An online toy brand wants a palm-sized radio-controlled car that also flies: a small four-rotor drone on wheels. Its buyers are older children and adults playing indoors. They want to drive it across a smooth floor, forward, back and round corners, then lift off without changing anything. It must hold its height by itself, because beginners can't.

It is a cheap product. It travels by parcel in a moulded tray and comes back if it arrives broken or fails after the first crash. An owner must be able to change a broken propeller with a small screwdriver and see which one goes where.

The brand already has a 2.4 GHz handset and a USB charging lead that ends in a keyed two-pin BT2.0 socket of 2.0 mm pitch. Both must be used.

The maker is a toy moulder with hand assembly benches. Its moulds should open in one line, with a side slide only where nothing else works. It has no plastic welding.

| Need | Target or limit |
|---|---|
| Volume | 100,000 a year |
| Tray pocket, for any propeller position | 160 x 160 x 50 mm |
| Mass, ready to fly | 80 g at most |
| Lift on a fresh charge | at least 1.5 times the weight |
| Supply and power in hover | 3.7 V, 10 W |
| Flight per charge | 6 minutes |
| Clearance under the car | at least 4 mm |
| Hand leaning on the middle of the body | 50 N |
| Toy rules | EN 71-1, EN IEC 62115; battery reached only with a tool |

## Design

**What the brief fixes**

Three cases size the car. In hover, 10 W at 3.7 V is 2.7 A. On the floor, a 50 N hand puts 12.5 N on each wheel. In the tray, the circles that the propellers sweep count, not the body. I design for 65 g.

**1. Four rotors over four wheels**

The rotors stand 75 mm apart across the car and 76 mm along it, with propellers 69 mm across. Neighbouring tips pass 6 mm apart, and the swept area is 144 x 145 mm. The narrow body and its wing stay inside that length.

One alternative is large hoops round the propellers that double as wheels. Fixed upright, a hoop round a 69 mm propeller stands more than 69 mm tall, and the tray allows 50. Hoops that fold would have to change over before take-off, which the brief rules out. So small wheels sit outboard of the rotor pods, under the discs, 105 mm over their outer faces.

**2. Driving without wheel motors**

Two more motors of the size used here weigh 7 g, over a tenth of the car, before gears and electronics. Each rotor shaft also crosses its wheel's axle line, so a straight drive shaft through the arm could not reach the wheel.

The wheels therefore roll freely. To go forward, the rear rotors lift the tail. At 8 degrees their 0.3 N leans 0.3 x sin 8° = 0.04 N forward, against an estimated 0.01 N of rolling drag. The front rotors drive it back, and differences in rotor torque turn it.

**3. Gearing the rotors 2.4 to 1**

The motor is a bought 7 x 20 mm coreless type, with 0.94 mN m rated and 48,000 rpm free. A rotor needs an estimated 1.3 mN m at 11,400 rpm to hover.

- Direct drive fails: 1.3 exceeds 0.94.
- At 4 to 1 the free speed is only 12,000 rpm, which leaves almost nothing above hover.
- 24 teeth on 10 give 0.94 x 2.4 x 0.9 = 2.0 mN m. Full speed is an estimated 14,900 rpm, and lift grows with its square: (14.9/11.4)² = 1.7. So does torque, to 1.3 x 1.7 = 2.2 mN m. That is over the rated 2.0 but under the 1.4 x 2.4 x 0.9 = 3.0 of a burst, so how long the motors bear full throttle is to be tested.

The hardened 2 mm steel shaft runs in two sintered bronze bushes 23 mm apart. It goes in from below with its acetal gear pressed on. Gear hub and propeller hub are the two stops and leave 0.7 mm of end float. Lift passes from the gear's hub into the lower bush.

**4. Wheels large enough for the gears**

The gears lie under the axle line, so the axle must be high. A 29 mm wheel puts it at 14.5 mm, and the gear covers end 6.2 mm above the floor. The lowest point is the door screw's head, at 4.6 mm. EVA foam tyres on nylon rims cushion landings. Each rim turns on a steel pin pressed into the arm.

**5. Arms that carry a leaning hand**

Each arm has a nylon (PA6) top that holds motor, lower bush and axle pin, and a light PP cover below. At the body wall the wheel's load makes 12.5 N x 33 mm = 410 N mm. Two spars, 0.8 mm thick and 6.2 mm deep, give 10 mm³ of section modulus, so 40 MPa before the skin helps. That is close to what damp nylon bears. Inside the body a cup presses on a peg, which holds the arm until the shell is screwed down.

**6. Thin shells**

Shells, canopy, pods and covers are PP, the lightest choice, with walls near 0.8 mm. The upper shell is thicker over the rear axle, and both shells have a rib across each axle. The wing is ABS, for stiffness.

**7. A battery that comes out to charge**

The cell is a 300 mAh lithium polymer pouch rated 9 A. Full throttle takes an estimated 6 A. Its keyed connector comes out with it, so fingers hold both halves and nothing pushes on the board. The door hooks in at the front and has a captive M2 screw at the rear. It is opened for every charge, so the screw runs in a moulded-in brass insert; a tapping screw would wear the plastic.

**8. Board and leads**

One board on four posts carries controller, gyro, barometer, radio and motor switches. The barometer, under a foam pad, gives the height hold. Motor leads turn under a hood in the pod's lid, run down beside the shaft, through the arm's deck and along two clips to the board. Motor and lamp plugs are of different series, so neither fits the other's socket. The slide switch under the belly takes the supply off the controller, which opens the motors' main switch.

**Making**

- Shells, canopy, door, arm covers, pods and propellers: injection-moulded PP. Walls have draft, bosses under visible faces are hollow against sink, and most shut-off faces lean 3 to 5 degrees.
- Arm tops: moulded PA6, with one slide for the axle hole.
- Wing: moulded ABS, parted on its own plane.
- Gears and pinions: precision moulds, acetal and PA6.
- Rims: moulded PA6, drawn along the axle. Tyres: pressed foam.
- Rotor shafts: headed, knurled, tapped, hardened, ground. Axle pins: headed, with rolled grooves and knurl.
- Board: four-layer FR4, reflowed. Pads: die-cut foam.
- Bought: motors, bushes, cell, connectors, switch, lamps, screws, insert.

**Assembly and service**

1. Press pinions on motors, gears on shafts, and bushes into arm tops and lids.
2. Screw the barrel to the arm top. Drop the motor's plug through the deck, push in the motor and clip on the lid.
3. Clip in the leads, insert the shaft from below, grease the gears and screw on the cover.
4. Fit lamps and board in the lower body, press the arms on their pegs and plug in.
5. Screw canopy and wing to the upper shell, then close the body with four screws from below.
6. Glue the tyres to the rims and pin on the wheels. Fit propellers by their pips: one for anticlockwise, two for clockwise, repeated under the body beside each arm.
7. Plug in and load the cell, then close the door.

With its guard off, a propeller comes off with one screw and a pull. A motor needs propeller and lid off, and body and arm opened for its plug.

**Check against the brief**

| Target | Verdict |
|---|---|
| Tray 160 x 160 x 50 mm | Met without guards: 145 x 144 x 42.3, rotor at the top of its float. Guards may add 7 mm on each side and on top, and must fit the 6 mm between neighbouring tips |
| Mass 80 g | To be weighed: design mass 65 g, but a tally of pieces gives about 69 g without leads |
| Lift 1.5 times weight | To be tested with the guards on, since they hinder the air: about 4 x 29 = 116 g, 1.7 times 69 g but only 1.5 times 77 g |
| 3.7 V, 10 W in hover | Voltage met; power missed by estimate with the guards on, until weight comes off. It grows with weight to the power 1.5: if 69 g takes 10 W, 8 g more for guards and leads makes it 10 x (77/69)^1.5 = 11.8 W, over the limit |
| 6 minutes | Missed by estimate with the guards on, until weight comes off: 0.3 Ah / 2.7 A = 6.7 minutes to empty, so little reserve; at 11.8 W only 6.7 x 10 / 11.8 = 5.7, too short |
| Clearance 4 mm | Met: 4.6 |
| Hand, 50 N | To be tested: the spars come close to what damp nylon bears, and must be thicker if the arms yield. Left under such a load for hours they would creep, but a hand doesn't lean that long |
| Driving, height hold | To be tested |
| Propeller change | One screw once the guard is off, hands marked; the pull off the knurl to be tested |
| Handset and charging lead | Radio band and connector match; pairing to be tested |
| Toy rules | Missed: fingers reach the propellers. Battery behind a screw; the rest to be tested |
| Cheap product, 100,000 a year | Not costed; moulding suits the number, but mould cavities and bench hours are to be worked out |

**Weak spots**

- The propellers have no guards; only their blunt edges and soft plastic spare fingers. Each needs a guard that keeps a child's fingers and face off the blades, and that comes off with the propeller's screwdriver. Lift would bear 116 / 1.5 - 69 = 8 g more, leads included, but 10 W in hover bears none, and weight shortens the flight: what is added must be saved on other parts.
- Charging takes a screwdriver each time.
- Driving depends on smooth floors.
- Crash strength needs drop tests, and so does the car packed in its tray for the parcel, both before release.

**To do next**

1. Draw the guards; the model that follows has none yet, and its other parts still lack the weight savings that must make up for them. To be worked out: bars close enough to stop a finger from above, from the side and from below, yet open enough for the air, and which parts can give up their weight.
2. Try a test finger, never a hand, at the guards, and put 50 N on a car with damp arms. The guards, both tests and the drop tests hold up the release.
3. Weigh that car, measure its lift and its power in hover, and time its flight. Over 10 W, more weight must come off; if none can be spared, take it to the brand before the moulds are cut. If it still falls short of 6 minutes, look for a cell that holds more in the same size and weight, since the bay takes no larger one, and still gives 9 A.

design.py (build123d, millimetres) builds the pieces and their assembly, and ends with product, the parts list, where each made piece names the folder of its shop programs. Its other words: bodies: what moves as one, the first standing still; joins: how the copies of a body hold; joints: a tree, each at 0 in the pose drawn; holds_by: the pair that keeps a setting, or hand, or load; couples: gears, screws, belts and cables; rolls: how it runs on the floor; cables: drawn only; order: each copy with the way it comes from, and how far; show: about six seconds of the product at work; along: threaded on before the wire is fixed; yearly: how many are made in a year; spec: the ratings, loads, sizes and flows of such a product; drives: what moves each axis; balances: it walks, flies, swims or balances. Part 1 of 2:

FILE: design.py
"""Flying and driving toy car: a geared quadcopter on four free wheels. The nose points to -x."""
import functools
import math

from build123d import *


# Layout
WIDTH = 105  # over the wheels
BASE = 76  # wheelbase, and the rotors' spacing along the car
ROTOR_Y = 37.5
WHEEL_D = 29
SEAM = WHEEL_D / 2  # the shells and the arms part at axle height
WALL, FLOOR = 0.8, 1.0  # thin, so that it flies; the body's floor, ribs and sockets and the battery's door are thicker
RIB = 0.8  # at the edge of a rib behind a face that shows: the least that fills, so that the face doesn't sink
SADDLE, SADDLE_T = (28, 41), 1.25  # over the rear axle's ribs the upper shell is thicker
DRAFT = 0.7
SLOPE = math.tan(math.radians(DRAFT))
SHUT_OFF, BLADE_SHUT_OFF = math.tan(math.radians(5)), math.tan(math.radians(3))  # lean where a mould's halves shut on each other, and on a thin blade
CORNERS = {"front left": (-1, -1), "front right": (-1, 1), "rear left": (1, -1), "rear right": (1, 1)}
BLADE_ANGLES = (151.5, 47, 33, 163.5)
SPOKE_ANGLES = (100, 20, 47, 75)

# Screws for plastics: diameter, pilot, clearance hole, room for the head, boss
SMALL, SMALL_PILOT, SMALL_CLEAR, SMALL_HEAD, SMALL_BOSS = 1.4, 1.1, 1.6, 3.0, 2.8
LARGE, LARGE_PILOT, LARGE_CLEAR, LARGE_HEAD, LARGE_BOSS = 1.7, 1.35, 1.9, 3.6, 3.4

# Hull: x, half width at the seam, shoulder (y, z), crease (y, z), height of the crown's control point, bilge (y, z)
HULL = [
    (-63, 23.4, (22.7, 31.6), (13.4, 36.0), 40.8, (22.6, 9.0)),
    (-50, 23.4, (22.7, 31.6), (13.4, 36.0), 40.8, (22.6, 9.0)),
    (-37, 23.3, (22.6, 31.5), (13.3, 35.9), 40.7, (22.5, 8.9)),
    (-24, 22.8, (22.1, 31.0), (12.8, 35.4), 40.2, (22.0, 8.6)),
    (-11, 21.3, (20.6, 29.8), (11.3, 34.1), 38.8, (20.6, 8.0)),
    (2, 18.8, (18.2, 28.0), (9.7, 32.7), 36.0, (18.1, 8.2)),
    (15, 16.0, (15.4, 26.1), (8.3, 31.2), 33.6, (15.3, 10.2)),
    (28, 13.7, (13.1, 24.6), (7.2, 29.6), 31.7, (13.1, 11.4)),
    (41, 12.1, (11.5, 23.6), (6.4, 28.0), 29.9, (11.6, 11.6)),
    (54, 10.8, (10.3, 23.0), (5.8, 26.6), 28.3, (10.3, 11.8)),
    (67, 9.6, (9.1, 22.4), (5.2, 25.2), 26.7, (9.1, 12.2)),
]
# Nose in plan (x, y), from its tip aft: at the seam, at the shoulder, at the deck, at the bilge and at the chin
NOSE_SEAM = [(-61.8, 1.2), (-50.2, 12.8), (-25.5, 16.2), (-17, 23.0), (-4, 27.0)]
NOSE_SHOULDER = [(-60.6, 2.7), (-49.9, 12.6), (-25.5, 15.9), (-14, 22.8), (-4, 26.4)]
NOSE_DECK = [(-56.6, 3.4), (-48.4, 10.2), (-29, 14.7), (-13, 14.4), (-4, 14.6)]
NOSE_BILGE = [(-61.5, 1.2), (-50, 12.6), (-25.5, 15.9), (-16.6, 22.8), (-4, 26.7)]
NOSE_CHIN = [(-58.5, 1.2), (-48.6, 10.4), (-25.5, 13.6), (-14, 20), (-4, 23.5)]
DECK, DECK_RISE = 34.3, 0.2  # the canopy's seat: height at x = 0, and slope
SHOULDER, SHOULDER_RISE = 29.5, 0.165
BELLY, CHIN_X, CHIN_RISE, KEEL_X, KEEL_RISE = 7.2, -48, 0.4, 31, 0.15  # underside
TAIL_X, TAIL_CORNER = 56.5, (52.2, 11)
INTAKE = ((-18, 13.0, 33.5), (-0.71, 0.66, 0.25))  # a point of the intake's mouth and the way it faces
INTAKE_Y = 14.9
PILLAR_FRONT = ((-29.5, 0, 28.3), (-0.47, 0, 0.88))
PILLAR_SIDE = ((0, 14.1, 28.4), (0, 0.97, 0.24))
COCKPIT = [(-40, 15), (-17.5, 10.8), (-7.4, 3.6), (-7.4, 0)]
STAR = [(-18, 11.0), (-1.5, 9.0), (3.5, 3.2), (18, 1.5), (18, 0)]  # raised panel on the hood
SIDE_POD = [(-18, 13.3), (23, 8.0), (9, 13.0), (10, 14.9), (-5, 18.4), (-18, 20.6)]  # raised panel behind each intake
PANEL = 0.35
LOUVRES, LOUVRE_W = [(-7.2, 4.4), (-5.3, 3.7), (-3.4, 3.0)], 1.2  # x and half width of the steps in the hood's panel, behind the canopy
HOOD_LINE = (26.5, 5)  # x and half width of the groove across the hood
SOCKET_Y = 17  # the body's sockets for the arms end here
SOCKET = [(5, 12.6, 13.4, 6.2, 3.5), (10, 12.6, 13.4, 6.2, 5.2), (SOCKET_Y, 8.9, 11.8, 6.1, 5.0)]  # y, width before and behind the axle, height over the seam, depth under it

# Canopy: x, sill (y, z), edge of the top strip (y, z)
CANOPY = [(-55, (2.6, 24.0), (1.2, 24.7)), (-48.5, (6.8, 25.3), (2.0, 28.5)), (-42, (9.7, 26.6), (2.7, 31.8)), (-35.5, (11.7, 27.9), (3.3, 34.2)),
          (-29, (13.2, 29.2), (3.8, 35.8)), (-22.5, (13.9, 30.3), (4.2, 36.8)), (-16, (14.0, 30.9), (4.5, 37.0)), (-9.5, (14.0, 30.5), (4.6, 36.4)),
          (-3, (14.0, 29.7), (4.6, 35.3))]
CANOPY_REAR = [(-31, 12.9), (-16, 7.4), (-8.2, 3.2), (-8.2, 0)]
CANOPY_STRIP, STRIP_H = [(-52, 1.3), (-43, 2.4), (-30, 3.5), (-18, 4.2), (-10.5, 4.4)], 0.25  # raised along the top
CANOPY_POSTS, CANOPY_PAD, CANOPY_SEAT = (-35, -24), 0.6, 1.4  # x; pads over the deck, screw heads under it

# Wing
WING_Z, WING_X, WING_RISE, WING_T = 27, 55, 0.36, 1.1  # its middle plane passes through (WING_X, WING_Z)
WING_PLAN = [(56.4, 0), (56.4, 9.5), (55, 14.4), (68.8, 14.4), (68.8, 0)]
WING_PLATE = [(54, 26.6), (55.2, 30.2), (61.5, 33.1), (69.4, 33.1), (69.7, 32.3), (66.4, 29), (66, 24.6), (54.4, 25.9)]
WING_SLOT_X, WING_SLOT_W, WING_SLOT_L, WING_SLOT_PITCH = 63.2, 1.9, 5.5, 6.5
FLAP_RISE = 0.5  # the flap behind the slots starts higher than the wing ends
WING_FOOT, WING_FOOT_D, WING_SEAT, WING_FOOT_H = (51.3, 7.8), 4.8, 24.9, 2.6

# Right arm, about its rotor's axis, +y outboard: y, width before and behind the axle, height over the seam, depth under it
ARM = [(-20.1, 8.2, 11.1, 5.4, 4.5), (-12.6, 8.0, 9.8, 5.3, 4.5), (-5.6, 7.8, 8.75, 5.2, 4.45), (1.1, 7.35, 7.65, 4.95, 4.35), (6.5, 6.05, 6.05, 4.35, 3.9),
       (9.1, 3.8, 3.8, 3.3, 3.1)]
ARM_ROOT = SOCKET_Y + 0.1 - ROTOR_Y
COLLAR = [(ARM_ROOT, 8.6, 11.5, 5.8, 4.8), (-17.8, 8.45, 11.15, 5.75, 4.8)]
NECK = [(y, 6.4, 6.4, 4.0, 3.3) for y in (ARM_ROOT - 3.5, ARM_ROOT + 1.2)]
NECK_ROUND, NECK_GAP = (0.5, 0.15), 0.1
SPAR_X, SPAR_Z = 3.4, 12.3  # two deep ribs carry the wheel's load from the motor's sleeve through the neck to the body screw
AXLES, BULKHEAD_Z = (-BASE / 2, BASE / 2), 18.7  # both shells have a rib across each axle; the upper one's edge
BODY_SCREW_Y = 10
TONGUE_TOP, TONGUE_T = SEAM + NECK[0][3], 1.8
PEG_D, PEG_L = 5.0, 2.5  # a cup under the tongue is pressed on the top of the body screw's well, and holds the arm until the shell is on
ARM_RIBS, ARM_RIB = (-16.4, -14.6, -12.8), (2.8, 8.2, 0.7, 0.25)  # across the arm's top, behind the axle: y; from and to which x, width, height
CLIPS, CLIP_X, CLIP_Z = (-11.5, -17.5), 5.4, 15.2  # the motor's leads are pushed up between the rear spar and these fingers
ARM_SCREW_Y, ARM_SCREW_SEAT, SPIGOT = -14.8, 12.5, 0.8  # the top's boss enters the bottom's by SPIGOT
BOWL_R, BOWL_NOSE_R, BOWL_Z = 7.15, 4.0, 6.2
POD_R, POD_MOTOR_R, POD_Z, POD_TOP, LID_TOP, BOSS_TOP = 6.8, 5.15, 20.0, 33.5, 34.3, 36.4
POD_SEAM, POD_SEAM_Y = 22, -1.5  # outboard of this y the arm rises into the wide barrel's wall
BARREL_SCREWS = [(4.2, 0.3), (-4.2, 0.3)]
TAB_W, TAB_H, TAB_ANGLE = 4.0, 4.4, 57
BARB_W, BARB, BARB_Z, BRIDGE = 2.4, 0.4, 30.4, 0.77  # each tab's barb catches under a bridge that lies this deep behind the barrel's face
BRIDGE_Z = BARB_Z + 0.2  # the bridge's underside leaves the barb room to drop in
VENT_ANGLES, VENT_W, VENT_H = (15, -20), 0.9, 5.2  # wide at the top; their sides lean, for the mould's shut-off
WIRE_WINDOW = [(2.0, -1.8), (1.9, -2.7), (3.7, -4.3), (5.5, -2.4), (5.4, -1.0)]  # in the deck; passes the motor's plug

# Rotor drive
MODULE, GEAR_TEETH, PINION_TEETH, SHIFT, BACKLASH = 0.4, 24, 10, 0.3, 0.08
MOTOR_Y = -MODULE * (GEAR_TEETH + PINION_TEETH) / 2 - 0.05  # the mesh neither binds nor skips at 0.1 more or less
MOTOR_D, MOTOR_L, MOTOR_SHAFT, MOTOR_OUT, MOTOR_Z = 7, 20, 1.0, 5, 12.4  # coreless 7 x 20, shaft down
# The shaft goes in from below with its gear, and hangs between gear and propeller with 0.7 of end float
SHAFT_D, SHAFT_TOP, SHAFT_HEAD, SHAFT_HEAD_H = 2, 39.9, 3.4, 0.5  # the head lies under the gear, and takes a pull on the propeller
FOOT_D, TIP_D, TIP_L = 2.2, 1.9, 2.8  # straight knurls for the gear and the propeller; the tip's passes the bushes
BUSH_D, BUSH_L, LOWER_BUSH_Z, UPPER_BUSH_Z, SHAFT_WAY = 3.5, 2, 11.5, 34.5, 2.5
GEAR_Z, GEAR_FACE, GEAR_HUB, GEAR_HUB_D = 8.3, 2.4, (8.2, 11.2), 3.9
PINION_Z, PINION_L, PINION_WAY = 7.8, 3.4, 5.4
CRUSH, KNURL_FIT, LEAD_IN = 0.09, 0.04, 0.3  # interference at a seat's ribs and under a knurl; chamfer at a seat's mouth

# Propeller: radius, leading and trailing edge as (y, z), for a blade along +x that turns anticlockwise
PROP_D, PROP_TOP, HUB_D, HUB_Z, PROP_SEAT = 69, 42.0, 4.8, 36.9, 40.8
BLADE = [(0, (4.0, 41.0), (-9.0, 40.4)), (4, (3.7, 41.5), (-9.0, 37.9)), (8, (3.5, 41.6), (-9.0, 36.7)), (12, (3.3, 41.6), (-8.6, 37.0)),
         (16, (3.1, 41.6), (-8.2, 37.5)), (20, (2.9, 41.6), (-7.8, 38.0)), (24, (2.7, 41.6), (-7.4, 38.4)), (28, (2.5, 41.6), (-7.0, 38.8)),
         (32, (2.3, 41.6), (-6.6, 39.2)), (36, (2.1, 41.6), (-6.2, 39.5))]
BLADE_PLAN = [(0.5, 2.3), (6, 2.9), (34.7, 1.2), (33.6, -5.3), (7.2, -8.0), (2.4, -3.2), (0.5, -2.3)]
BLADE_T, BLADE_EDGE, CAMBER = 1.0, 0.45, 0.07  # blunt edges, so that the mould fills
PROP_SCREW, PROP_SCREW_L, PROP_PITCH, PROP_SCREW_HEAD = 1.2, 3, 0.25, 2.4
PIP_D, PIP_PITCH, PIP_R = 0.9, 1.4, 4.2  # the hand's mark under each blade's root: one pip anticlockwise, two clockwise

# Wheel, about its axle, the outer face at z = 0
WHEEL_W, FLANGE_R, RIM_R, RING_R, HUB_R = 5.2, 12.3, 11.05, 9.0, 2.7
RIM_WALL, WEB_FRONT, PIN_SEAT, WHEEL_PLAY = 0.7, -3.4, -1.6, 0.15
WEB_BACK = WEB_FRONT - RIM_WALL
END_PLAY = 0.5  # the axle pin's shoulder stops on the arm and leaves the wheel this much
JOURNAL_D, JOURNAL_L, PIN_HEAD, PIN_HEAD_H = 2.2, WHEEL_W + PIN_SEAT + END_PLAY, 3.4, 1.0
PIN_D, PIN_L, PIN_FIT = 1.5, 5.6, 0.08  # the knurled shank in the arm
PIN_GROOVES, PIN_GROOVE_D, PIN_GROOVE_W = (1.4, 3.2), 1.25, 0.6  # from the shoulder; the nylon closes into them
AXLE_END = WIDTH / 2 - WHEEL_W - END_PLAY / 2 - ROTOR_Y

CELL, CELL_X = (31.5, 20, 7), -8.3  # its leads leave at the front
PAD, PAD_X = (12, 16, 2), -15  # on the cell; the bay's roof and the battery's connector squeeze it by 30%
END_PAD, END_PAD_Y = (5, 6.5, 2), 6  # two on each end of the cell, which meet the bay's end walls in a crash
BAY_X, BAY_Y, BAY_TOP = [CELL_X + end * (CELL[0] / 2 + END_PAD[2]) for end in (-1, 1)], 10.5, 15.6
BAY_VENT = (-7, 6, -7, 7)
CHANNEL_X, CHANNEL_Y = (-29.5, 12.4), 2.3  # for the battery's leads, through both end walls and along the roof
LOFT_END, LOFT_Y, LOFT_TOP = -12.5, 3.4, 19.5  # the connector lies in a loft over the cell, and comes out with it
DOOR_X = -32.5  # its front edge
DOOR_PLAN = [(DOOR_X, 11.5), (10.5, 11.5), (14.5, 4.2), (20.5, 3.2)]
HOOK_Y, HOOK_W, HOOK_T, HOOK_LAP, SILL = 7, 6.5, 1.6, 1.7, 1.8  # two hooks lap over sills at the front
DOOR_PLAY, DOOR_RIB, DOOR_SLIDE = 0.2, 1.5, 2.0
# The door is opened for each charge. Its waisted screw is turned through the door's own M2 thread once, and is then captive in the door's tube.
DOOR_SCREW_X, DOOR_SCREW, DOOR_SCREW_L, DOOR_PITCH, DOOR_THREAD, DOOR_WAIST = 16, 2, 7, 0.4, 2.6, 1.4
DOOR_TUBE_D, DOOR_TUBE_TOP, INSERT_D, INSERT_L = 4.2, 10.4, 3.0, 3  # the knurled insert is moulded in
BOARD_Z, BOARD_T = 18, 0.8
BOARD_PLAN = [(-9, 15.3), (-2, 15.3), (22, 11.5), (32, 11.2)]
BOARD_HOLES = [(x, side * y) for x, y in ((-5.5, 12.6), (19, 9.0)) for side in (-1, 1)]
BATTERY_LEAD_X, SWITCH_X = 11.2, 23.4
AERIAL = (9.2, 11.9)  # its hole in the board; a quarter wave of wire lies forward under the hood
BAROMETER, BAROMETER_CASE, BAROMETER_PAD = (4.8, 5.7), (2.5, 2, 0.95), (4, 6.5, 3)  # the pad bridges the sensor; only its ends are stuck down
LAMP_D, LAMPS = 3, [(-44.5, 11.4), (46.5, 13.6)]  # x, and the height of the seat
# The motors' sockets, of 1.2 pitch, at the board's ends: x of the mouth, y, the way it faces
PORTS = [(-8.6, -6, -1), (-8.6, 6, -1), (31.6, -5.6, 1), (31.6, 5.6, 1)]
# The lamps' sockets stand between them, and are of another series, so that neither takes the other's plug: x of the middle, the way to the lamp
LAMP_PORTS = [(-6.5, -1), (29.5, 1)]

UP = (Align.CENTER, Align.CENTER, Align.MIN)


# ---------------------------------------------------------------- outlines and bodies

def both_sides(half):
    """A closed outline in plan from its half at +y."""
    return [*half, *[(x, -y) for x, y in reversed(half) if y]]


def inset(points, by):
    """A polygon with each edge moved inward."""
    ring = [Vector(*p) for p in points]
    hand = math.copysign(1, sum(a.cross(b).Z for a, b in zip(ring, ring[1:] + ring[:1])))
    normals = [Vector(0, 0, hand).cross(b - a).normalized() for a, b in zip(ring, ring[1:] + ring[:1])]
    moved = [p + (m + n) * (by / (1 + m.dot(n))) for p, m, n in zip(ring, normals[-1:] + normals, normals)]
    return [(p.X, p.Y) for p in moved]


def blended(points, blends):
    """A closed wire whose corners are blended over the given shares of the edge before and the edge after."""
    ring, edges = [Vector(*p) for p in points], []
    ends = [(p + (ring[k - 1] - p) * a, p + (ring[(k + 1) % len(ring)] - p) * b) for k, (p, (a, b)) in enumerate(zip(ring, blends))]
    for p, (start, end), (following, _) in zip(ring, ends, ends[1:] + ends[:1]):
        if (end - start).length > 1e-6:
            edges.append(Edge.make_bezier(start, p, end))
        if (following - end).length > 1e-6:
            edges.append(Edge.make_line(end, following))
    return Wire(edges)


def arch(half, blends, wall, place):
    """A symmetric section from its half (across, up), which starts on the section's open side; a room reaches past that side."""
    ring = inset([*half, *[(-u, v) for u, v in reversed(half) if u]], wall)
    foot = half[0][1] - math.copysign(wall, half[-1][1] - half[0][1])
    ring[0], ring[-1] = (ring[0][0], foot), (ring[-1][0], foot)
    mirrored = [(b, a) for (a, b), (u, _) in zip(reversed(blends), reversed(half)) if u]
    return blended([place(u, v) for u, v in ring], [*blends, *mirrored])


def wedge(faces, wall=0.0):
    """The convex body behind the given (point, outward way) faces and their mirror images in y, less a wall."""
    body = Solid.make_box(200, 120, 80, Plane((-100, -60, -15)))
    for (x, y, z), (i, j, k) in faces:
        for side in (1, -1) if j else (1,):
            way = Vector(i, side * j, k).normalized()
            body = body.split(Plane(Vector(x, side * y, z) - way * wall, z_dir=way), Keep.BOTTOM)
    return body


def fence(half, z, lean):
    """Faces for wedge() that stand on an outline which runs aft, and lean inward."""
    return [((*a, z), tuple(Vector(a[1] - b[1], b[0] - a[0]).normalized() + (0, 0, lean))) for a, b in zip(half, half[1:])]


def prism(points, z0, z1):
    return Solid.extrude(Face(Wire.make_polygon([(*p, z0) for p in points])), (0, 0, z1 - z0))


def post(x, y, d, tip, root, slope=SLOPE):
    """A drafted round boss or core pin: d across at its tip, wider toward its root."""
    way = math.copysign(1, root - tip)
    return Solid.make_cone(d / 2, d / 2 + slope * abs(root - tip), abs(root - tip), Plane((x, y, tip), x_dir=(-1, 0, 0), z_dir=(0, 0, way)))


def pin(x, y, d, z0, z1):
    return Solid.make_cylinder(d / 2, abs(z1 - z0), Plane((x, y, min(z0, z1))))


def mouth(x, y, d, z, way):
    """The lead-in of a seat of diameter d that opens at height z, upward (1) or downward (-1)."""
    return Solid.make_cone(d / 2 - 0.1, d / 2 + LEAD_IN + 0.05, LEAD_IN + 0.15, Plane((x, y, z - way * (LEAD_IN + 0.1)), z_dir=(0, 0, way)))


def seat(x, y, d, floor, top, tight=CRUSH):
    """A drafted bore for a smooth part of diameter d, with three flat ribs, without draft, that crush by tight and grip it."""
    corners = [Vector(x, y) + Vector(0, d - tight).rotate(Axis.Z, 120 * k) for k in range(3)]
    return post(x, y, d + 0.06, floor, top) & prism([(p.X, p.Y) for p in corners], *sorted((floor, top)))


def rib(x0, x1, y0, y1, tip, root, slope=SLOPE):
    """A drafted block or pocket: this size at its tip, wider toward its root."""
    grow = slope * abs(root - tip)
    return Solid.make_loft([Wire.make_polygon([(x0 - g, y0 - g, z), (x1 + g, y0 - g, z), (x1 + g, y1 + g, z), (x0 - g, y1 + g, z)])
                            for g, z in ((0, tip), (grow, root))], ruled=True)


def thin_rib(x, y0, y1, tip):
    """A rib across the car that hangs from the upper shell, with the least draft."""
    return rib(x - RIB / 2, x + RIB / 2, *sorted((y0, y1)), tip, 34, 0.75 * SLOPE)


def pips(count):
    """The places of a hand's mark, along a line."""
    return [(k - (count - 1) / 2) * PIP_PITCH for k in range(count)]


def deck(x):
    return DECK + DECK_RISE * x


def hull(side, wall):
    """The long body over (1) or under (-1) the seam, before nose, tail and cockpit are cut from it."""
    sections = []
    for x, w, shoulder, crease, crown, bilge in HULL:
        if side > 0:
            half, blends = [(w, SEAM), shoulder, crease, (0, crown)], [(0, 0), (0.3, 0.35), (0.1, 0.12), (0.88, 0.88)]
        else:
            half, blends = [(w, SEAM), bilge, (0.5 * w, bilge[1] - 0.42 * w)], [(0, 0), (0.5, 0.25), (0, 0)]
        more = SADDLE_T / WALL if side > 0 and wall > 0 and x in SADDLE else 1
        sections.append(arch(half, blends, wall * 1.03 * more, lambda y, z: (x, y, z)))
    return Solid.make_loft(sections)


def nose(side, wall):
    """The pointed fore body: it rolls from the seam through the shoulder to the deck, or through the bilge to the chin."""
    if side > 0:
        levels = [(NOSE_SEAM, 1.0, lambda x: SEAM - wall), (NOSE_SHOULDER, 1.1, lambda x: SHOULDER + SHOULDER_RISE * x), (NOSE_DECK, 0.95, lambda x: deck(x) - 1.02 * wall)]
    else:
        levels = [(NOSE_SEAM, 1.0, lambda x: SEAM + wall), (NOSE_BILGE, 1.15, lambda x: 8.6), (NOSE_CHIN, 1.25, lambda x: 6.4 + wall)]
    rings = [[Vector(x, y, high(x)) for x, y in inset(both_sides(half), wall * more)] for half, more, high in levels]
    half = [(0.4, 0.1), (0.15, 0.12), (0.2, 0.2), (0.1, 0.3), (0, 0)]
    blends = [*half, *[(b, a) for a, b in reversed(half)]]
    return Solid.make_loft([blended([a * (1 - t) ** 2 + b * (2 * t * (1 - t)) + c * t ** 2 for a, b, c in zip(*rings)], blends) for t in (0, 0.25, 0.5, 0.75, 1)])


def tube(rows, side, wall=0.0, past=(0, 0), fore=(0.8, 0.3), aft=(0.55, 0.15)):
    """Half an arm along y, over (1) or under (-1) the seam, rounder in front than behind; past moves its two drafted ends along y."""
    sections = []
    for k, (y, before, behind, high, deep) in enumerate(rows):
        first, last = k == 0, k == len(rows) - 1
        y, lean, top = y + past[0] * first + past[1] * last, SLOPE * (first - last), (high if side > 0 else deep) - wall
        ring = [(wall - before, -wall), (wall + 0.25 - before, top), (behind - wall - 0.25, top), (behind - wall, -wall)]
        sections.append(blended([(x, y + lean * up, SEAM + side * up) for x, up in ring], [(0, 0), fore, aft[::-1], (0, 0)]))
    return Solid.make_loft(sections, ruled=len(rows) <= 3)


def at_corners(shape):
    """Four copies of a shape that is drawn about a right rotor's axis; the left ones are mirrored."""
    return [Pos(i * BASE / 2, j * ROTOR_Y) * (shape if j > 0 else shape.mirror(Plane.XZ)) for i, j in CORNERS.values()]


def sockets(side, wall):
    wall *= FLOOR / WALL
    return at_corners(tube([(y - ROTOR_Y, *size) for y, *size in SOCKET], side, wall, (-wall, -wall), (0.6, 0.22)))


def notches(side):
    """Ways for the arms' necks through the sockets' end walls; a neck's top bears on the upper shell."""
    rows = [(y, before + NECK_GAP, behind + NECK_GAP, high, deep + NECK_GAP) for y, before, behind, high, deep in NECK]
    return at_corners(tube(rows, side, 0, (0, 0), NECK_ROUND, NECK_ROUND))


def tail(side):
    return [((TAIL_X, 0, SEAM), (1, 0, 0.1 * side)), ((*TAIL_CORNER, SEAM), (0.8, 0.6, 0.03 * side))]


def intakes():
    """What lies behind each intake's mouth."""
    return [wedge([INTAKE]) & prism([(-30, side * INTAKE_Y), (-6, side * INTAKE_Y), (-6, side * 30), (-30, side * 30)], 0, 45) for side in (1, -1)]


@functools.cache
def upper_skin(wall=0.0):
    """The upper shell's outside, or the room that lies a wall inside it."""
    cockpit = wedge(fence(COCKPIT, 30, -0.04), -wall)
    hood = wedge([INTAKE, PILLAR_FRONT, *tail(1)], wall)
    body = hull(1, wall)
    if wall:
        hood = (hood - cockpit) & wedge([((-13.5, 0, 30), (-1, 0, 0.05))], wall - WALL)
        hood = hood.fuse(*intakes())
    else:
        pillars = wedge([PILLAR_FRONT, PILLAR_SIDE, ((0, 0, DECK - 0.5), (DECK_RISE, 0, -1)), ((-12, 0, 0), (1, 0, 0))])
        hood = (hood + pillars) - cockpit
        star = prism(both_sides(STAR), 20, 45).cut(*[prism(both_sides([(x - LOUVRE_W / 2, y + 0.2), (x + LOUVRE_W / 2, y - 0.2)]), 19, 46) for x, y in LOUVRES])
        panels = [star, *[prism([(x, side * y) for x, y in SIDE_POD], 20, 45) for side in (1, -1)]]
        raised = hull(1, -PANEL)
        x, y = HOOD_LINE
        body = body.fuse(*[raised & panel for panel in panels]) - (prism(both_sides([(x, y), (x + 0.6, y)]), 28, 45) - hull(1, 0.15))
    return (body & (nose(1, wall) + hood)).fuse(*sockets(1, wall))


@functools.cache
def lower_skin(wall=0.0):
    """The lower body's outside, or the room that lies a wall inside it."""
    floor = [((0, 0, BELLY), (0, 0, -1)), ((CHIN_X, 0, BELLY), (-CHIN_RISE, 0, -1)), ((KEEL_X, 0, BELLY), (KEEL_RISE, 0, -1))]
    body = hull(-1, wall) & (nose(-1, wall) + wedge([((-8, 0, 0), (-1, 0, 0))]))
    return (body & wedge(floor, wall * FLOOR / WALL) & wedge(tail(-1), wall)).fuse(*sockets(-1, wall))


@functools.cache
def canopy_skin(wall=0.0):
    sections = []
    for x, (y0, z0), (y1, z1) in CANOPY[wall > 0:]:
        bulge = ((y0 + y1) / 2 + 0.1 * (z1 - z0), (z0 + z1) / 2 + 0.1 * (y0 - y1))
        half = [(y0 + 0.5, 20), (y0, z0), bulge, (y1, z1), (0, z1 + 0.12 * y1)]
        sections.append(arch(half, [(0, 0), (0.08, 0.12), (0.88, 0.9), (0.1, 0.2), (0.8, 0.8)], wall * 1.1, lambda y, z: (x, y, z)))
    return Solid.make_loft(sections) & wedge(fence(CANOPY_REAR, 29, 0.04), wall) & wedge([((0, 0, DECK), (DECK_RISE, 0, -1))], -wall)


@functools.cache
def eight(z0, z1, wall=0.0):
    """The pod's outline, two barrels side by side, drafted inward from z0 to z1."""
    shrink = lambda z: wall + SLOPE * (z - POD_Z)
    return Solid.make_cone(POD_R - shrink(z0), POD_R - shrink(z1), z1 - z0, Plane((0, 0, z0), x_dir=(0, -1, 0))).fuse(
        Solid.make_cone(POD_MOTOR_R - shrink(z0), POD_MOTOR_R - shrink(z1), z1 - z0, Plane((0, MOTOR_Y, z0), x_dir=(0, 1, 0))))


def bowl(wall):
    """The cover of the gears under each pod."""
    sections = []
    for z, less in ((SEAM - 0.5 + wall, wall), (BOWL_Z + wall, wall + 0.14)):
        with BuildSketch(Plane.XY.offset(z)) as outline:
            with BuildLine():
                r0, r1 = BOWL_R - less, BOWL_NOSE_R - less
                s = (r0 - r1) / -MOTOR_Y
                c = math.sqrt(1 - s * s)
                ThreePointArc((r0 * c, -r0 * s), (0, r0), (-r0 * c, -r0 * s))
                Line((-r0 * c, -r0 * s), (-r1 * c, MOTOR_Y - r1 * s))
                ThreePointArc((-r1 * c, MOTOR_Y - r1 * s), (0, MOTOR_Y - r1), (r1 * c, MOTOR_Y - r1 * s))
                Line((r1 * c, MOTOR_Y - r1 * s), (r0 * c, -r0 * s))
            make_face()
        sections.append(outline.sketch.face().outer_wire())
    cup = Solid.make_loft(sections, ruled=True)
    return cup.fillet(1.2 - wall * 0.9, cup.edges().group_by(Axis.Z)[0])


@functools.cache
def arm_skin(side, wall=0.0):
    """The outside of an arm's upper (1) or lower (-1) half, or the room that lies a wall inside it."""
    rows = [(y - wall * max(y, 0) / ARM[-1][0], *size) for y, *size in ARM]
    limb = tube(rows, side, wall * 1.05).split(Plane((0, ARM_ROOT + 0.5 + 0.6 * wall, SEAM), z_dir=(0, 1, -side * SLOPE)))
    neck = tube(NECK, side, wall, (-wall, wall), NECK_ROUND, NECK_ROUND)
    collar = [] if wall else [tube(COLLAR, side)]
    return limb.fuse(*collar, neck, eight(SEAM + 0.5 - wall, POD_Z - wall, wall) if side > 0 else bowl(wall))


def wing_height(x):
    return WING_Z + WING_RISE * (x - WING_X)


def blade_line(lead, trail):
    """Control points of a blade section's cambered middle line."""
    a, b = Vector(0, *lead), Vector(0, *trail)
    square = Vector(0, b.Z - a.Z, a.Y - b.Y)
    return a, (a + b) / 2 + square * (2 * CAMBER), b


def involute(teeth, shift):
    """The outline of a spur gear with a tooth on +x; pressure angle 20 degrees."""
    angle = math.radians(20)
    pitch = MODULE * teeth / 2
    base, tip, root = pitch * math.cos(angle), pitch + MODULE * (1 + shift), pitch - MODULE * (1.25 - shift)
    roll = lambda a: math.tan(a) - a
    thick = MODULE * (math.pi / 2 + 2 * shift * math.tan(angle)) - BACKLASH / 2
    half = lambda r: thick / 2 / pitch + roll(angle) - roll(math.acos(min(base / r, 1)))
    start = max(base, root)
    radii = [root] * (root < base) + [start + (tip - start) * k / 2 for k in range(3)]
    edges = []
    for tooth in range(teeth):
        point = lambda r, side, n=tooth: Vector(r, 0).rotate(Axis.Z, 360 * n / teeth + side * math.degrees(half(r)))
        for side in (-1, 1):
            edges.append(Edge.make_three_point_arc(*[point(r, side) for r in radii[-3:]]))
            if root < base:
                edges.append(Edge.make_line(point(root, side), point(base, side)))
        edges += [Edge.make_line(point(tip, -1), point(tip, 1)), Edge.make_line(point(root, 1), point(root, -1, tooth + 1))]
    return Face(Wire(edges))


# ---------------------------------------------------------------- body

BODY_SCREWS = [(i * BASE / 2, j * BODY_SCREW_Y) for i, j in CORNERS.values()]
WING_FEET = [(WING_FOOT[0], side * WING_FOOT[1]) for side in (-1, 1)]


def wing_seats():
    return [post(x, y, WING_FOOT_D + 0.3, WING_SEAT, 30) + rib(x, 60, y - 2.2, y + 2.2, WING_SEAT, 30) for x, y in WING_FEET]


@functools.cache
def make_upper_shell():
    x, y = WING_FOOT
    with BuildPart() as room:
        add(upper_skin(WALL))
        # hollow bosses for the body screws and the wing's feet, their ribs, and seats for the heads of the canopy's screws
        bosses = [post(*p, LARGE_BOSS, TONGUE_TOP, 34) - pin(*p, LARGE_PILOT, 0, 35) for p in BODY_SCREWS]
        bosses += [thin_rib(u + off, v + math.copysign(1.2 * (not off), v), v * SOCKET_Y / BODY_SCREW_Y, TONGUE_TOP)
                   for u, v in BODY_SCREWS for off in (-SPAR_X, 0, SPAR_X)]
        bosses += [thin_rib(u, 1.2 - BODY_SCREW_Y, BODY_SCREW_Y - 1.2, BULKHEAD_Z) for u in AXLES]
        bosses += [rib(x - 3.5, 60, *sorted((side * (y - 3.5), side * 15)), WING_SEAT - WALL, 30) for side in (-1, 1)]
        bosses += [post(*p, SMALL_BOSS, WING_SEAT - 3.3, 29) for p in WING_FEET]
        bosses += [post(at, 0, 3.8, deck(at) - CANOPY_SEAT, 34) for at in CANOPY_POSTS]
        add(bosses, mode=Mode.SUBTRACT)
    with BuildPart() as shell:
        add(upper_skin())
        pads = [post(*p, WING_FOOT_D - 0.3, WING_SEAT, SEAM + 4) for p in WING_FEET]
        pads += [post(at, 0, 3.4, deck(at) + CANOPY_PAD, deck(at) - 0.6) for at in CANOPY_POSTS]
        add(pads)
        add([room.part, *wing_seats()], mode=Mode.SUBTRACT)
        holes = [mouth(*p, LARGE_PILOT, TONGUE_TOP, -1) for p in BODY_SCREWS]
        holes += [pin(*p, SMALL_PILOT, WING_SEAT, WING_SEAT - 3.5) for p in WING_FEET]
        holes += [pin(at, 0, SMALL_CLEAR, 20, 34) for at in CANOPY_POSTS]
        add([*holes, *notches(1)], mode=Mode.SUBTRACT)
    return shell.part


WELL_SEAT = TONGUE_TOP - TONGUE_T - FLOOR  # where the heads of the body screws bear
PEG_Z, INSERT_TOP = TONGUE_TOP - TONGUE_T - PEG_L, DOOR_TUBE_TOP + INSERT_L
GUIDES = [row[:2] for row in HULL[4:7]]  # x and half width where ribs guide the upper shell


def bay(wall=0.0):
    """The cell's pocket, the channel for its leads and the loft for its connector, or all three with a wall round them."""
    open_end = Plane((LOFT_END - 0.1 * bool(wall), 0, BAY_TOP + WALL), z_dir=(1, 0, SHUT_OFF))
    return [rib(BAY_X[0] - wall, BAY_X[1] + wall, -BAY_Y - wall, BAY_Y + wall, BAY_TOP + wall, 0),
            rib(0, CHANNEL_X[1] + wall, -CHANNEL_Y - wall, CHANNEL_Y + wall, BAY_TOP + wall, 0),
            rib(CHANNEL_X[0] - wall, BAY_X[0] + 2, -CHANNEL_Y - wall, CHANNEL_Y + wall, LOFT_TOP + wall, 0),
            rib(BAY_X[0] + 0.5 - wall, LOFT_END + 2, -LOFT_Y - wall, LOFT_Y + wall, LOFT_TOP + wall, 0).split(open_end, Keep.BOTTOM)]


def tube_pocket(wall=0.0):
    """The room in which the door's tube slides as the door is unhooked."""
    with BuildSketch(Plane.XY.offset(BELLY - 1)) as plan:
        with Locations((DOOR_SCREW_X + DOOR_SLIDE / 2, 0)):
            SlotCenterToCenter(DOOR_SLIDE, DOOR_TUBE_D + 2 * (DOOR_PLAY + wall) + 0.1)
    return Solid.extrude_taper(plan.sketch.face(), Vector(0, 0, DOOR_TUBE_TOP + wall + 1 - BELLY), DRAFT)


def body_hollows():
    """What opens to the underside: battery bay, screw wells, the pocket for the door's tube, the insert's room."""
    return [*bay(), *[post(*p, LARGE_HEAD, WELL_SEAT, 0) for p in BODY_SCREWS],
            tube_pocket(), pin(DOOR_SCREW_X, 0, INSERT_D, BELLY, INSERT_TOP)]


def body_windows():
    """Ways through the lower body for screws, lamps, the switch's lever, the door's hooks, the battery's lead and its cooling air."""
    return [*[pin(*p, LARGE_CLEAR, WELL_SEAT - 1, TONGUE_TOP) for p in BODY_SCREWS], pin(DOOR_SCREW_X, 0, DOOR_SCREW + 0.3, INSERT_TOP, INSERT_TOP + WALL + 0.1),
            *[seat(x, 0, LAMP_D, BELLY - 1, z + 0.1) for x, z in LAMPS],
            rib(SWITCH_X - 1.25, SWITCH_X + 1.25, -2.5, 2.5, BELLY - 0.5, BELLY + 2),
            *[prism([(x, y + side * (HOOK_W / 2 + DOOR_PLAY)) for x, side in ((DOOR_X - DOOR_PLAY, -1), (BAY_X[0] - FLOOR - 0.2, -1), (BAY_X[0] - FLOOR - 0.2, 1), (DOOR_X - DOOR_PLAY, 1))],
                    BELLY - 1, BELLY + SILL + 0.1) for y in (-HOOK_Y, HOOK_Y)],
            rib(LOFT_END - 1, CHANNEL_X[1] - 0.1, 0.1 - CHANNEL_Y, CHANNEL_Y - 0.1, BAY_TOP - 0.5, BAY_TOP + 2),
            rib(*BAY_VENT, BAY_TOP - 0.5, BAY_TOP + 2)]


@functools.cache
def make_lower_body():
    with BuildPart() as inside:  # all that stands on the floor
        add(bay(WALL))
        add([post(*p, LARGE_HEAD + 2 * FLOOR, PEG_Z - 0.2, 0) for p in BODY_SCREWS])
        with Locations(*[(*p, PEG_Z - 0.2) for p in BODY_SCREWS]):
            Cone(PEG_D / 2, PEG_D / 2 - 0.03, PEG_L + 0.2, align=UP)
        chamfer(inside.edges().filter_by(GeomType.CIRCLE).group_by(Axis.Z)[-1], 0.2)
        add([rib(x - FLOOR / 2, x + FLOOR / 2, -BODY_SCREW_Y, BODY_SCREW_Y, PEG_Z - 0.4, 0) for x in AXLES])
        add(rib(DOOR_X - DOOR_PLAY - 2.2, DOOR_X, -HOOK_Y - 4.5, HOOK_Y + 4.5, BELLY + SILL, 0))
        add([post(*p, SMALL_PILOT + 2 * FLOOR, BOARD_Z, 0, 2 * SLOPE) for p in BOARD_HOLES])
        add([post(x, 0, LAMP_D + 0.2 + 2 * FLOOR, z, 0) for x, z in LAMPS])
        add([tube_pocket(WALL), post(DOOR_SCREW_X, 0, 2 * INSERT_D, INSERT_TOP + WALL, 0)])
        for x, w in GUIDES:
            for side in (-1, 1):
                add(rib(x - FLOOR / 2, x + FLOOR / 2, *sorted((side * (w - 3), side * (w + 1))), SEAM - 0.2, 0))
    with BuildPart() as body:
        add(lower_skin())
        add(lower_skin(WALL) - inside.part, mode=Mode.SUBTRACT)
        add(inside.part & prism(both_sides([(-50, 14.5), (50, 14.5)]), SEAM - 0.1, 30))
        for x, w in GUIDES:
            for side in (-1, 1):
                add(rib(x - FLOOR / 2, x + FLOOR / 2, *sorted((side * (w - 2.95), side * (w - WALL - 0.35))), SEAM + 1.6, SEAM - 0.5))
        for i, j in CORNERS.values():  # under each arm's socket, the mark of the propeller that belongs there
            add([pin(i * BASE / 2 + x, j * (SOCKET_Y - 1.2), PIP_D, SEAM - SOCKET[-1][-1] - 0.35, SEAM - SOCKET[-1][-1] + 0.4) for x in pips(1 + (i == j))])
        add([*body_hollows(), *body_windows(), *notches(-1)], mode=Mode.SUBTRACT)
        add([pin(*p, SMALL_PILOT, BOARD_Z, BOARD_Z - 4) for p in BOARD_HOLES], mode=Mode.SUBTRACT)
    return body.part


def canopy_nose():
    """The hollow in the canopy's tip."""
    return Solid.make_loft([Wire.make_polygon([(x, -foot, deck(x) - 0.3), (x, foot, deck(x) - 0.3), (x, top, z), (x, -top, z)])
                            for x, foot, top, z in ((-52.8, 2.9, 1.2, 25.1), (-48.2, 5.9, 2.1, 27.5))], ruled=True)


@functools.cache
def make_canopy():
    with BuildPart() as canopy:
        add(canopy_skin())
        add(canopy_skin(-STRIP_H) & prism(both_sides(CANOPY_STRIP), 20, 45) & wedge([((0, 0, DECK + 1), (DECK_RISE, 0, -1))]))
        posts = [post(x, 0, SMALL_BOSS, deck(x) + CANOPY_PAD, 40) - pin(x, 0, SMALL_PILOT, 20, 41) for x in CANOPY_POSTS]
        add([canopy_skin(WALL).cut(*posts), canopy_nose()], mode=Mode.SUBTRACT)
    return canopy.part


@functools.cache
def make_wing():
    x, y = WING_FOOT
    with BuildPart() as wing:
        with BuildSketch(Plane.XZ):
            Polygon(*[(at, wing_height(at) + side * WING_T / 2) for at, side in ((50, -1), (72, -1), (72, 1), (50, 1))], align=None)
            front, rear = WING_SLOT_X + WING_SLOT_W / 2, WING_PLAN[-1][0]
            Polygon((front, wing_height(front)), (rear, wing_height(rear)), (rear, wing_height(rear) + WING_T / 2), (front, wing_height(front) + WING_T / 2 + FLAP_RISE), align=None)
        extrude(amount=20, both=True)
        add(prism(both_sides(WING_PLAN), 20, 40), mode=Mode.INTERSECT)
        with Locations((WING_SLOT_X, 0, 20)):
            with GridLocations(0, WING_SLOT_PITCH, 1, 4):
                Box(WING_SLOT_W, WING_SLOT_L, 20, align=UP, mode=Mode.SUBTRACT)
        for side in (-1, 1):
            # end plate: thickest on the wing's plane, drafted up and down
            edge = [(13.9, 0), (14.7, 4), (15.6, 4), (16, 0), (15.2, -7), (14.3, -7)]
            lens = Solid.extrude(Face(Wire.make_polygon([(50, side * u, wing_height(50) + v) for u, v in edge])), (22, 0, 22 * WING_RISE))
            add(lens & Solid.extrude(Face(Wire.make_polygon([(u, -20, v) for u, v in WING_PLATE])), (0, 40, 0)))
            # leg and foot
            with BuildSketch(Plane.XZ.offset(side * y)):
                Polygon((x, WING_SEAT), (x + 4, WING_SEAT), (x + 10.5, wing_height(x + 10.5) - 0.9), (x + 10.5, wing_height(x + 10.5)), (x + 8, wing_height(x + 8) + 0.3),
                        (x, WING_SEAT + WING_FOOT_H - 0.4), align=None)
            extrude(amount=2, both=True)
        with Locations(*[(*p, WING_SEAT) for p in WING_FEET]):
            Cylinder(WING_FOOT_D / 2, WING_FOOT_H, align=UP)
        with Locations(*[(*p, WING_SEAT + WING_FOOT_H + 1) for p in WING_FEET]):
            CounterBoreHole(SMALL_CLEAR / 2, SMALL_HEAD / 2, WING_FOOT_H)
    return wing.part


@functools.cache
def make_battery_door():
    """Hooks over the floor at the front and is screwed at the rear."""
    with BuildPart() as door:
        with BuildSketch(Plane.XY.offset(BELLY - FLOOR)) as plan:
            Polygon(*reversed(both_sides(DOOR_PLAN)), align=None)
            fillet(plan.vertices(), 1)
        extrude(amount=FLOOR)
        chamfer(door.edges().group_by(Axis.Z)[0], 0.2)
        add([rib(DOOR_X + 0.5, DOOR_PLAN[1][0], y - FLOOR / 2, y + FLOOR / 2, BELLY - FLOOR - DOOR_RIB, BELLY - FLOOR) for y in (-9, 9)])  # against bowing
        under, back, tip = BELLY + SILL + DOOR_PLAY, DOOR_X + HOOK_T, DOOR_X - DOOR_PLAY - HOOK_LAP
        for y in (-HOOK_Y, HOOK_Y):
            with BuildSketch(Plane.XZ.offset(y)) as hook:
                Polygon((DOOR_X, BELLY), (back, BELLY), (back - 0.05, under + HOOK_T), (tip, under + HOOK_T), (tip, under + 0.4), (tip + 0.4, under), (DOOR_X, under), align=None)
            extrude(amount=HOOK_W / 2, both=True)
            with BuildSketch(*[Plane.XZ.offset(y + off) for off in (-2, 2)]):  # gussets
                Polygon((back - 0.5, BELLY), (back + 1.5, BELLY), (back - 0.5, under + HOOK_T - 0.2), align=None)
            extrude(amount=FLOOR / 2, both=True)
        with Locations((CELL_X, 0, BELLY)):
            with GridLocations(4, 0, 7, 1):
                Box(1.8, 13, 4 * FLOOR, mode=Mode.SUBTRACT)  # vents
        add(post(DOOR_SCREW_X, 0, DOOR_TUBE_D, DOOR_TUBE_TOP, BELLY))
        with Locations((DOOR_SCREW_X, 0, DOOR_TUBE_TOP)):
            CounterBoreHole(DOOR_SCREW / 2, DOOR_SCREW / 2 + 0.15, DOOR_TUBE_TOP - BELLY)  # tapped M2 under the bore
    return door.part


# ---------------------------------------------------------------- arm and pod

SLEEVE_D = MOTOR_D + 2 * WALL
AXLE_BLOCK = PIN_D / 2 + 1


def axle_hole(past=0.0):
    """Its floor lies just behind the pin's tip; its lead-in leaves a land for the pin's shoulder."""
    r, floor = (PIN_D - PIN_FIT) / 2, AXLE_END - PIN_L - 0.2
    section = [(0, floor), (r, floor), (r, AXLE_END - 0.3), (r + 0.15, AXLE_END), (r + 0.15, AXLE_END + past), (0, AXLE_END + past)]
    return Solid.revolve(Face(Wire.make_polygon([(x, y, SEAM) for x, y in section])), 360, Axis((0, 0, SEAM), (0, 1, 0)))


def axle_block(gap=0.0):
    """The U-shaped block that takes the axle pin."""
    r = AXLE_BLOCK + gap
    outline = Wire([Edge.make_three_point_arc((-r, 2, SEAM), (0, 2, SEAM - r), (r, 2, SEAM)),
                    *Wire.make_polygon([(r, 2, SEAM), (r + 0.07, 2, POD_Z), (-r - 0.07, 2, POD_Z), (-r, 2, SEAM)], close=False).edges()])
    return Solid.extrude(Face(outline), (0, AXLE_END - 2, 0))


def deck_holes():
    """Motor seat, shaft way, the leads' window with its lead-in, screw holes and the axle block's hollow in the pod's floor."""
    rings = [Wire.make_polygon([(*p, z) for p in inset(WIRE_WINDOW, by)]) for by, z in ((0, POD_Z - WALL - 0.3), (0, POD_Z - LEAD_IN), (-0.25, POD_Z + 0.05))]
    return [seat(0, MOTOR_Y, MOTOR_D, MOTOR_Z, POD_Z + 1), mouth(0, MOTOR_Y, MOTOR_D, POD_Z, 1), post(0, 0, SHAFT_WAY, LOWER_BUSH_Z + BUSH_L, POD_Z + 1),
            Solid.make_loft(rings, ruled=True), rib(-0.85, 0.85, 2.3, 4.8, SEAM + AXLE_BLOCK, POD_Z + 1),
            *[pin(*p, SMALL_CLEAR, POD_Z - WALL, POD_Z + 1) for p in BARREL_SCREWS]]


def pod_collar(gap=0.0):
    """The foot of the wide barrel's wall, which belongs to the arm."""
    top = POD_SEAM + gap
    outside = Solid.make_cone(POD_R + gap, POD_R + gap - SLOPE * (top - POD_Z), top - POD_Z, Plane((0, 0, POD_Z), x_dir=(0, -1, 0)))
    return outside & prism(both_sides([(-9, 9), (9, 9)]), 0, 30).moved(Pos(0, 9 + POD_SEAM_Y - gap))

def clip(y):
    """A finger beside the rear spar, with a lead-in; the two leads lie side by side between them, 0.1 tight."""
    section = [(CLIP_X - 0.06, POD_Z), (CLIP_X, CLIP_Z + 0.5), (CLIP_X + 0.3, CLIP_Z), (CLIP_X + WALL, CLIP_Z), (CLIP_X + WALL + 0.06, POD_Z)]
    return Solid.extrude(Face(Wire.make_polygon([(x, y - 2, z) for x, z in section])), (0, 4, 0)) & rib(0, 9, y - 0.6, y + 0.6, CLIP_Z - 1, POD_Z + 1)


@functools.cache
def make_right_arm_top():
    eye = BODY_SCREW_Y - ROTOR_Y
    spars = [rib(x - WALL / 2, x + WALL / 2, eye - 1, MOTOR_Y - 1, SPAR_Z, POD_Z + 1) for x in (-SPAR_X, SPAR_X)]
    with BuildPart() as inside:  # motor sleeve, bush boss, the web between them, screw boss and the spars' lower edges
        add(post(0, MOTOR_Y, SLEEVE_D, MOTOR_Z - WALL, POD_Z - 0.5))
        add(post(0, 0, BUSH_D + 0.1 + 2 * WALL, LOWER_BUSH_Z, POD_Z - 0.5))
        add(rib(-1.6, 1.6, MOTOR_Y + 3.2, -1.4, LOWER_BUSH_Z + 0.3, POD_Z - 0.6))
        add(post(0, ARM_SCREW_Y, SMALL_BOSS, ARM_SCREW_SEAT + 1, POD_Z - 0.5))
        add([spar.split(Plane.XY.offset(TONGUE_TOP - 1), Keep.BOTTOM) for spar in spars])
    with BuildPart() as arm:
        add(arm_skin(1))
        with BuildSketch(Plane.XZ.offset(17.4)):  # rib along the top
            with Locations((0, POD_Z - 0.55)):
                Ellipse(2.4, 1.0)
        extrude(amount=-5.4)
        start, end, wide, high = ARM_RIB
        add([tube(ARM, 1, -high) & rib(start, end, y - wide / 2, y + wide / 2, POD_Z + 1, POD_Z - 2.5) for y in ARM_RIBS])
        add(arm_skin(1, WALL).cut(axle_block(), *spars, *[clip(y) for y in CLIPS]), mode=Mode.SUBTRACT)
        add(inside.part)
        add(axle_block() & prism(both_sides([(-3, 12), (3, 12)]), 0, SEAM + 2.2))
        with BuildSketch(Plane.XY.offset(TONGUE_TOP)):  # tongue that the body screw passes
            Polygon(*[(side * (SPAR_X + 0.6), y) for side, y in ((-1, ARM_ROOT + 0.6), (-1, eye - 1.2), (1, eye - 1.2), (1, ARM_ROOT + 0.6))], align=None)
            with Locations((0, eye)):
                Circle(PEG_D / 2 + WALL)
        extrude(amount=-TONGUE_T)
        add(pin(0, eye, PEG_D + 2 * WALL, PEG_Z, TONGUE_TOP - TONGUE_T))
        add([seat(0, eye, PEG_D, PEG_Z + PEG_L, PEG_Z - 1), mouth(0, eye, PEG_D - CRUSH, PEG_Z, -1), pin(0, eye, LARGE_CLEAR, PEG_Z, TONGUE_TOP)], mode=Mode.SUBTRACT)
        add(pod_collar() - pin(0, 0, 2 * (POD_R - WALL), POD_Z, POD_SEAM))
        with BuildSketch(Plane.XY.offset(POD_Z)):  # lip that centres the barrel
            Circle(POD_R - WALL + 0.1)
            Circle(POD_R - 2 * WALL, mode=Mode.SUBTRACT)
            with Locations((0, 6)):
                Rectangle(7, 6, mode=Mode.INTERSECT)
        extrude(amount=POD_SEAM - POD_Z)
        with BuildSketch(Plane.XY.offset(POD_SEAM)):
            Circle(POD_R - WALL - 0.08)
            Circle(POD_R - 2 * WALL, mode=Mode.SUBTRACT)
            with Locations((0, 6)):
                Rectangle(7, 6, mode=Mode.INTERSECT)
        extrude(amount=0.9)
        add([*deck_holes(), axle_hole(1)], mode=Mode.SUBTRACT)
        add([pin(0, MOTOR_Y, PINION_WAY, 0, MOTOR_Z), seat(0, 0, BUSH_D, LOWER_BUSH_Z + BUSH_L, LOWER_BUSH_Z - 1), mouth(0, 0, BUSH_D - CRUSH, LOWER_BUSH_Z, -1),
             pin(0, ARM_SCREW_Y, SMALL_PILOT, 0, ARM_SCREW_SEAT + 5.7)], mode=Mode.SUBTRACT)
    return arm.part


def arm_well():
    """The screw's well, its hole, and the socket for the top's boss."""
    return [post(0, ARM_SCREW_Y, SMALL_HEAD, ARM_SCREW_SEAT, 5), pin(0, ARM_SCREW_Y, SMALL_CLEAR, ARM_SCREW_SEAT, ARM_SCREW_SEAT + 1),
            post(0, ARM_SCREW_Y, SMALL_BOSS + 0.15, ARM_SCREW_SEAT + 1, SEAM, 0.1)]


@functools.cache
def make_right_arm_bottom():
    with BuildPart() as arm:
        add(arm_skin(-1))
        add(arm_skin(-1, WALL) - post(0, ARM_SCREW_Y, SMALL_BOSS + 0.25 + 2 * WALL, ARM_SCREW_SEAT + 1 + SPIGOT, 5), mode=Mode.SUBTRACT)
        add([*arm_well(), axle_block(0.15)], mode=Mode.SUBTRACT)
    return arm.part


@functools.cache
def make_left_arm_top():
    with BuildPart() as arm:
        add(make_right_arm_top())
        mirror(about=Plane.YZ, mode=Mode.REPLACE)
    return arm.part


@functools.cache
def make_left_arm_bottom():
    with BuildPart() as arm:
        add(make_right_arm_bottom())
        mirror(about=Plane.YZ, mode=Mode.REPLACE)
    return arm.part


def at_tabs(section, width, tip, root, least=0.0, slope=SLOPE):
    """At each of the lid's three tabs, a strip that follows the barrel's wall, drafted from tip to root.
    section: (depth behind the face of the barrel's rim, z); it comes no nearer to the barrel's axis than least."""
    spots = [(Rot(0, 0, side * TAB_ANGLE), POD_R) for side in (-1, 1)] + [(Pos(0, MOTOR_Y) * Rot(0, 0, 180), POD_MOTOR_R)]
    strips = []
    for spot, r in spots:
        rim = r - SLOPE * (POD_TOP - POD_Z)
        ring = Solid.revolve(Face(Wire.make_polygon([(max(rim - depth, least), 0, z) for depth, z in section])), 180, Axis.Z)
        strips.append(spot * (ring & rib(-width / 2, width / 2, 1, 9, tip, root, slope)))
    return strips


TAB_Z = POD_TOP - TAB_H


def tab_notches():
    """Where the tabs lie in the barrel's wall, and their barbs under its bridges."""
    floor, top = TAB_Z - 0.12, POD_TOP + 0.5
    return at_tabs([(-0.5, floor), (1.0, floor), (1.0, BRIDGE_Z), (BRIDGE, BRIDGE_Z), (BRIDGE, top), (-0.5, top)], TAB_W + 0.24, floor, top)


def barb_windows():
    """Through these the mould forms the barbs, and a blade frees them."""
    top = LID_TOP + 0.2
    return at_tabs([(0.71, BARB_Z), (1.75 - SHUT_OFF * (top - BARB_Z), BARB_Z), (1.75, top), (0.67, top)], BARB_W + 0.1, BARB_Z, top, slope=BLADE_SHUT_OFF)


def vents():
    spots = [Pos(0, MOTOR_Y) * Rot(0, 0, 90 + side * (90 - a)) * Pos(POD_MOTOR_R - 0.5, 0) for a in VENT_ANGLES for side in (-1, 1)]
    spots += [Rot(0, 0, 90 + side * 118) * Pos(POD_R - 0.5, 0) for side in (-1, 1)]
    return [spot * rib(-1.0, 1.2, -VENT_W / 2, VENT_W / 2, POD_Z + VENT_H, POD_Z - 1, BLADE_SHUT_OFF) for spot in spots]


GUARD_TUBES = [(0, 7.4, 3.0, 30.5), (-2.9, 6.7, 2.4, 25.5), (2.9, 6.7, 2.4, 25.5)]


@functools.cache
def make_pod_barrel():
    with BuildPart() as barrel:
        add(eight(POD_Z, POD_TOP))
        add([post(x, y, d, top, POD_Z) for x, y, d, top in GUARD_TUBES])
        add([eight(POD_Z - 1, POD_TOP + 1, WALL), pod_collar(0.05)], mode=Mode.SUBTRACT)
        top = POD_TOP - 0.1
        add(at_tabs([(0.4, BRIDGE_Z), (1.55, BRIDGE_Z), (1.55, top), (0.4, top)], TAB_W + 1.6, BARB_Z, POD_TOP, MOTOR_D / 2 + 0.03))  # bridges
        for x, y in BARREL_SCREWS:  # hollow posts, tied to the wall
            add([post(x, y, SMALL_BOSS, POD_Z, top), rib(*sorted((x, 1.48 * x)), y - 0.7, y + 0.1, POD_SEAM + 0.05, top)])
            add([pin(x, y, SMALL_PILOT, POD_Z, POD_Z + 5), post(x, y, SMALL_CLEAR, POD_Z + 5, POD_TOP)], mode=Mode.SUBTRACT)
        add([*tab_notches(), *vents()], mode=Mode.SUBTRACT)
        x, y, _, top = GUARD_TUBES[0]
        add(pin(x, y + 0.1, 1.1, top, top - 3), mode=Mode.SUBTRACT)
    return barrel.part


@functools.cache
def make_pod_lid():
    with BuildPart() as lid:
        add(eight(POD_TOP, LID_TOP))
        fillet(lid.edges().group_by(Axis.Z)[-1], 0.45)
        with Locations((0, 0, LID_TOP)):
            Cone(3.6, 3.3, BOSS_TOP - LID_TOP, align=UP)
        with Locations((0, MOTOR_Y, LID_TOP)):
            Cone(3.0, 2.9, BOSS_TOP - LID_TOP, align=UP)
        fillet(lid.edges().group_by(Axis.Z)[-1], 0.4)
        add(rib(-2.7, 2.7, MOTOR_Y, -1, BOSS_TOP - 0.4, LID_TOP - 0.1))  # hood over the motor's leads
        add(at_tabs([(0.05, TAB_Z), (0.71, TAB_Z), (0.75, POD_TOP), (0.01, POD_TOP)], TAB_W, TAB_Z, POD_TOP))
        add(at_tabs([(0.5, TAB_Z + 0.1), (0.75, TAB_Z + 0.1), (BRIDGE + BARB, BARB_Z - 0.3), (BRIDGE + BARB, BARB_Z), (0.5, BARB_Z)], BARB_W, TAB_Z, POD_TOP))
        for side in (-1, 1):  # keep the motor down
            add(rib(*sorted((side * 2.7, side * 3.5)), MOTOR_Y - 0.6, MOTOR_Y + 0.6, MOTOR_Z + MOTOR_L + 0.3, POD_TOP))
        for x, y in BARREL_SCREWS:  # pegs in the barrel's posts take the bush's side load
            add(post(x, y, SMALL_CLEAR + 0.1, POD_TOP - 1.6, POD_TOP))
        room = post(0, MOTOR_Y, 4.3, BOSS_TOP - WALL, 30) + (rib(-1.9, 1.9, MOTOR_Y, -1, BOSS_TOP - 0.4 - WALL, 30) - pin(0, 0, BUSH_D + 2 * WALL, 29, 38))
        add([room, *barb_windows(), seat(0, 0, BUSH_D, UPPER_BUSH_Z, BOSS_TOP + 1), pin(0, 0, SHAFT_WAY, 30, 38), mouth(0, 0, BUSH_D - CRUSH, BOSS_TOP, 1)], mode=Mode.SUBTRACT)
    return lid.part


# ---------------------------------------------------------------- rotor

@functools.cache
def make_rotor_gear():
    """Spoked, with a tooth gap toward the motor."""
    with BuildPart() as gear:
        with BuildSketch(Plane.XY.offset(GEAR_Z)):
            add(involute(GEAR_TEETH, -SHIFT), rotation=180 / GEAR_TEETH)
            Circle(3.1, mode=Mode.SUBTRACT)
        extrude(amount=GEAR_FACE)
        with BuildSketch(Plane.XY.offset(GEAR_Z + 0.5)):
            with PolarLocations(2.4, 4):
                Rectangle(1.8, 1)
        extrude(amount=GEAR_FACE - 1)
        with Locations((0, 0, GEAR_HUB[0])):
            Cylinder(GEAR_HUB_D / 2, GEAR_HUB[1] - GEAR_HUB[0], align=UP)
        Hole((FOOT_D - KNURL_FIT) / 2)
        chamfer(gear.faces().sort_by(Axis.Z)[0].inner_wires()[0].edges(), 0.2)
    return gear.part


@functools.cache
def make_pinion():
    with BuildPart() as pinion:
        with BuildSketch(Plane.XY.offset(PINION_Z)):
            add(involute(PINION_TEETH, SHIFT), rotation=90)
        extrude(amount=PINION_L)
        add([seat(0, 0, MOTOR_SHAFT, PINION_Z, PINION_Z + PINION_L, 0.06), mouth(0, 0, MOTOR_SHAFT, PINION_Z + PINION_L, 1)], mode=Mode.SUBTRACT)
    return pinion.part


SHAFT_TAP, SHAFT_DRILL = 2.7, 3.3  # depths of the thread and of its hole
SHAFT_FOOT, TIP_Z = GEAR_HUB[0] - SHAFT_HEAD_H, SHAFT_TOP - TIP_L
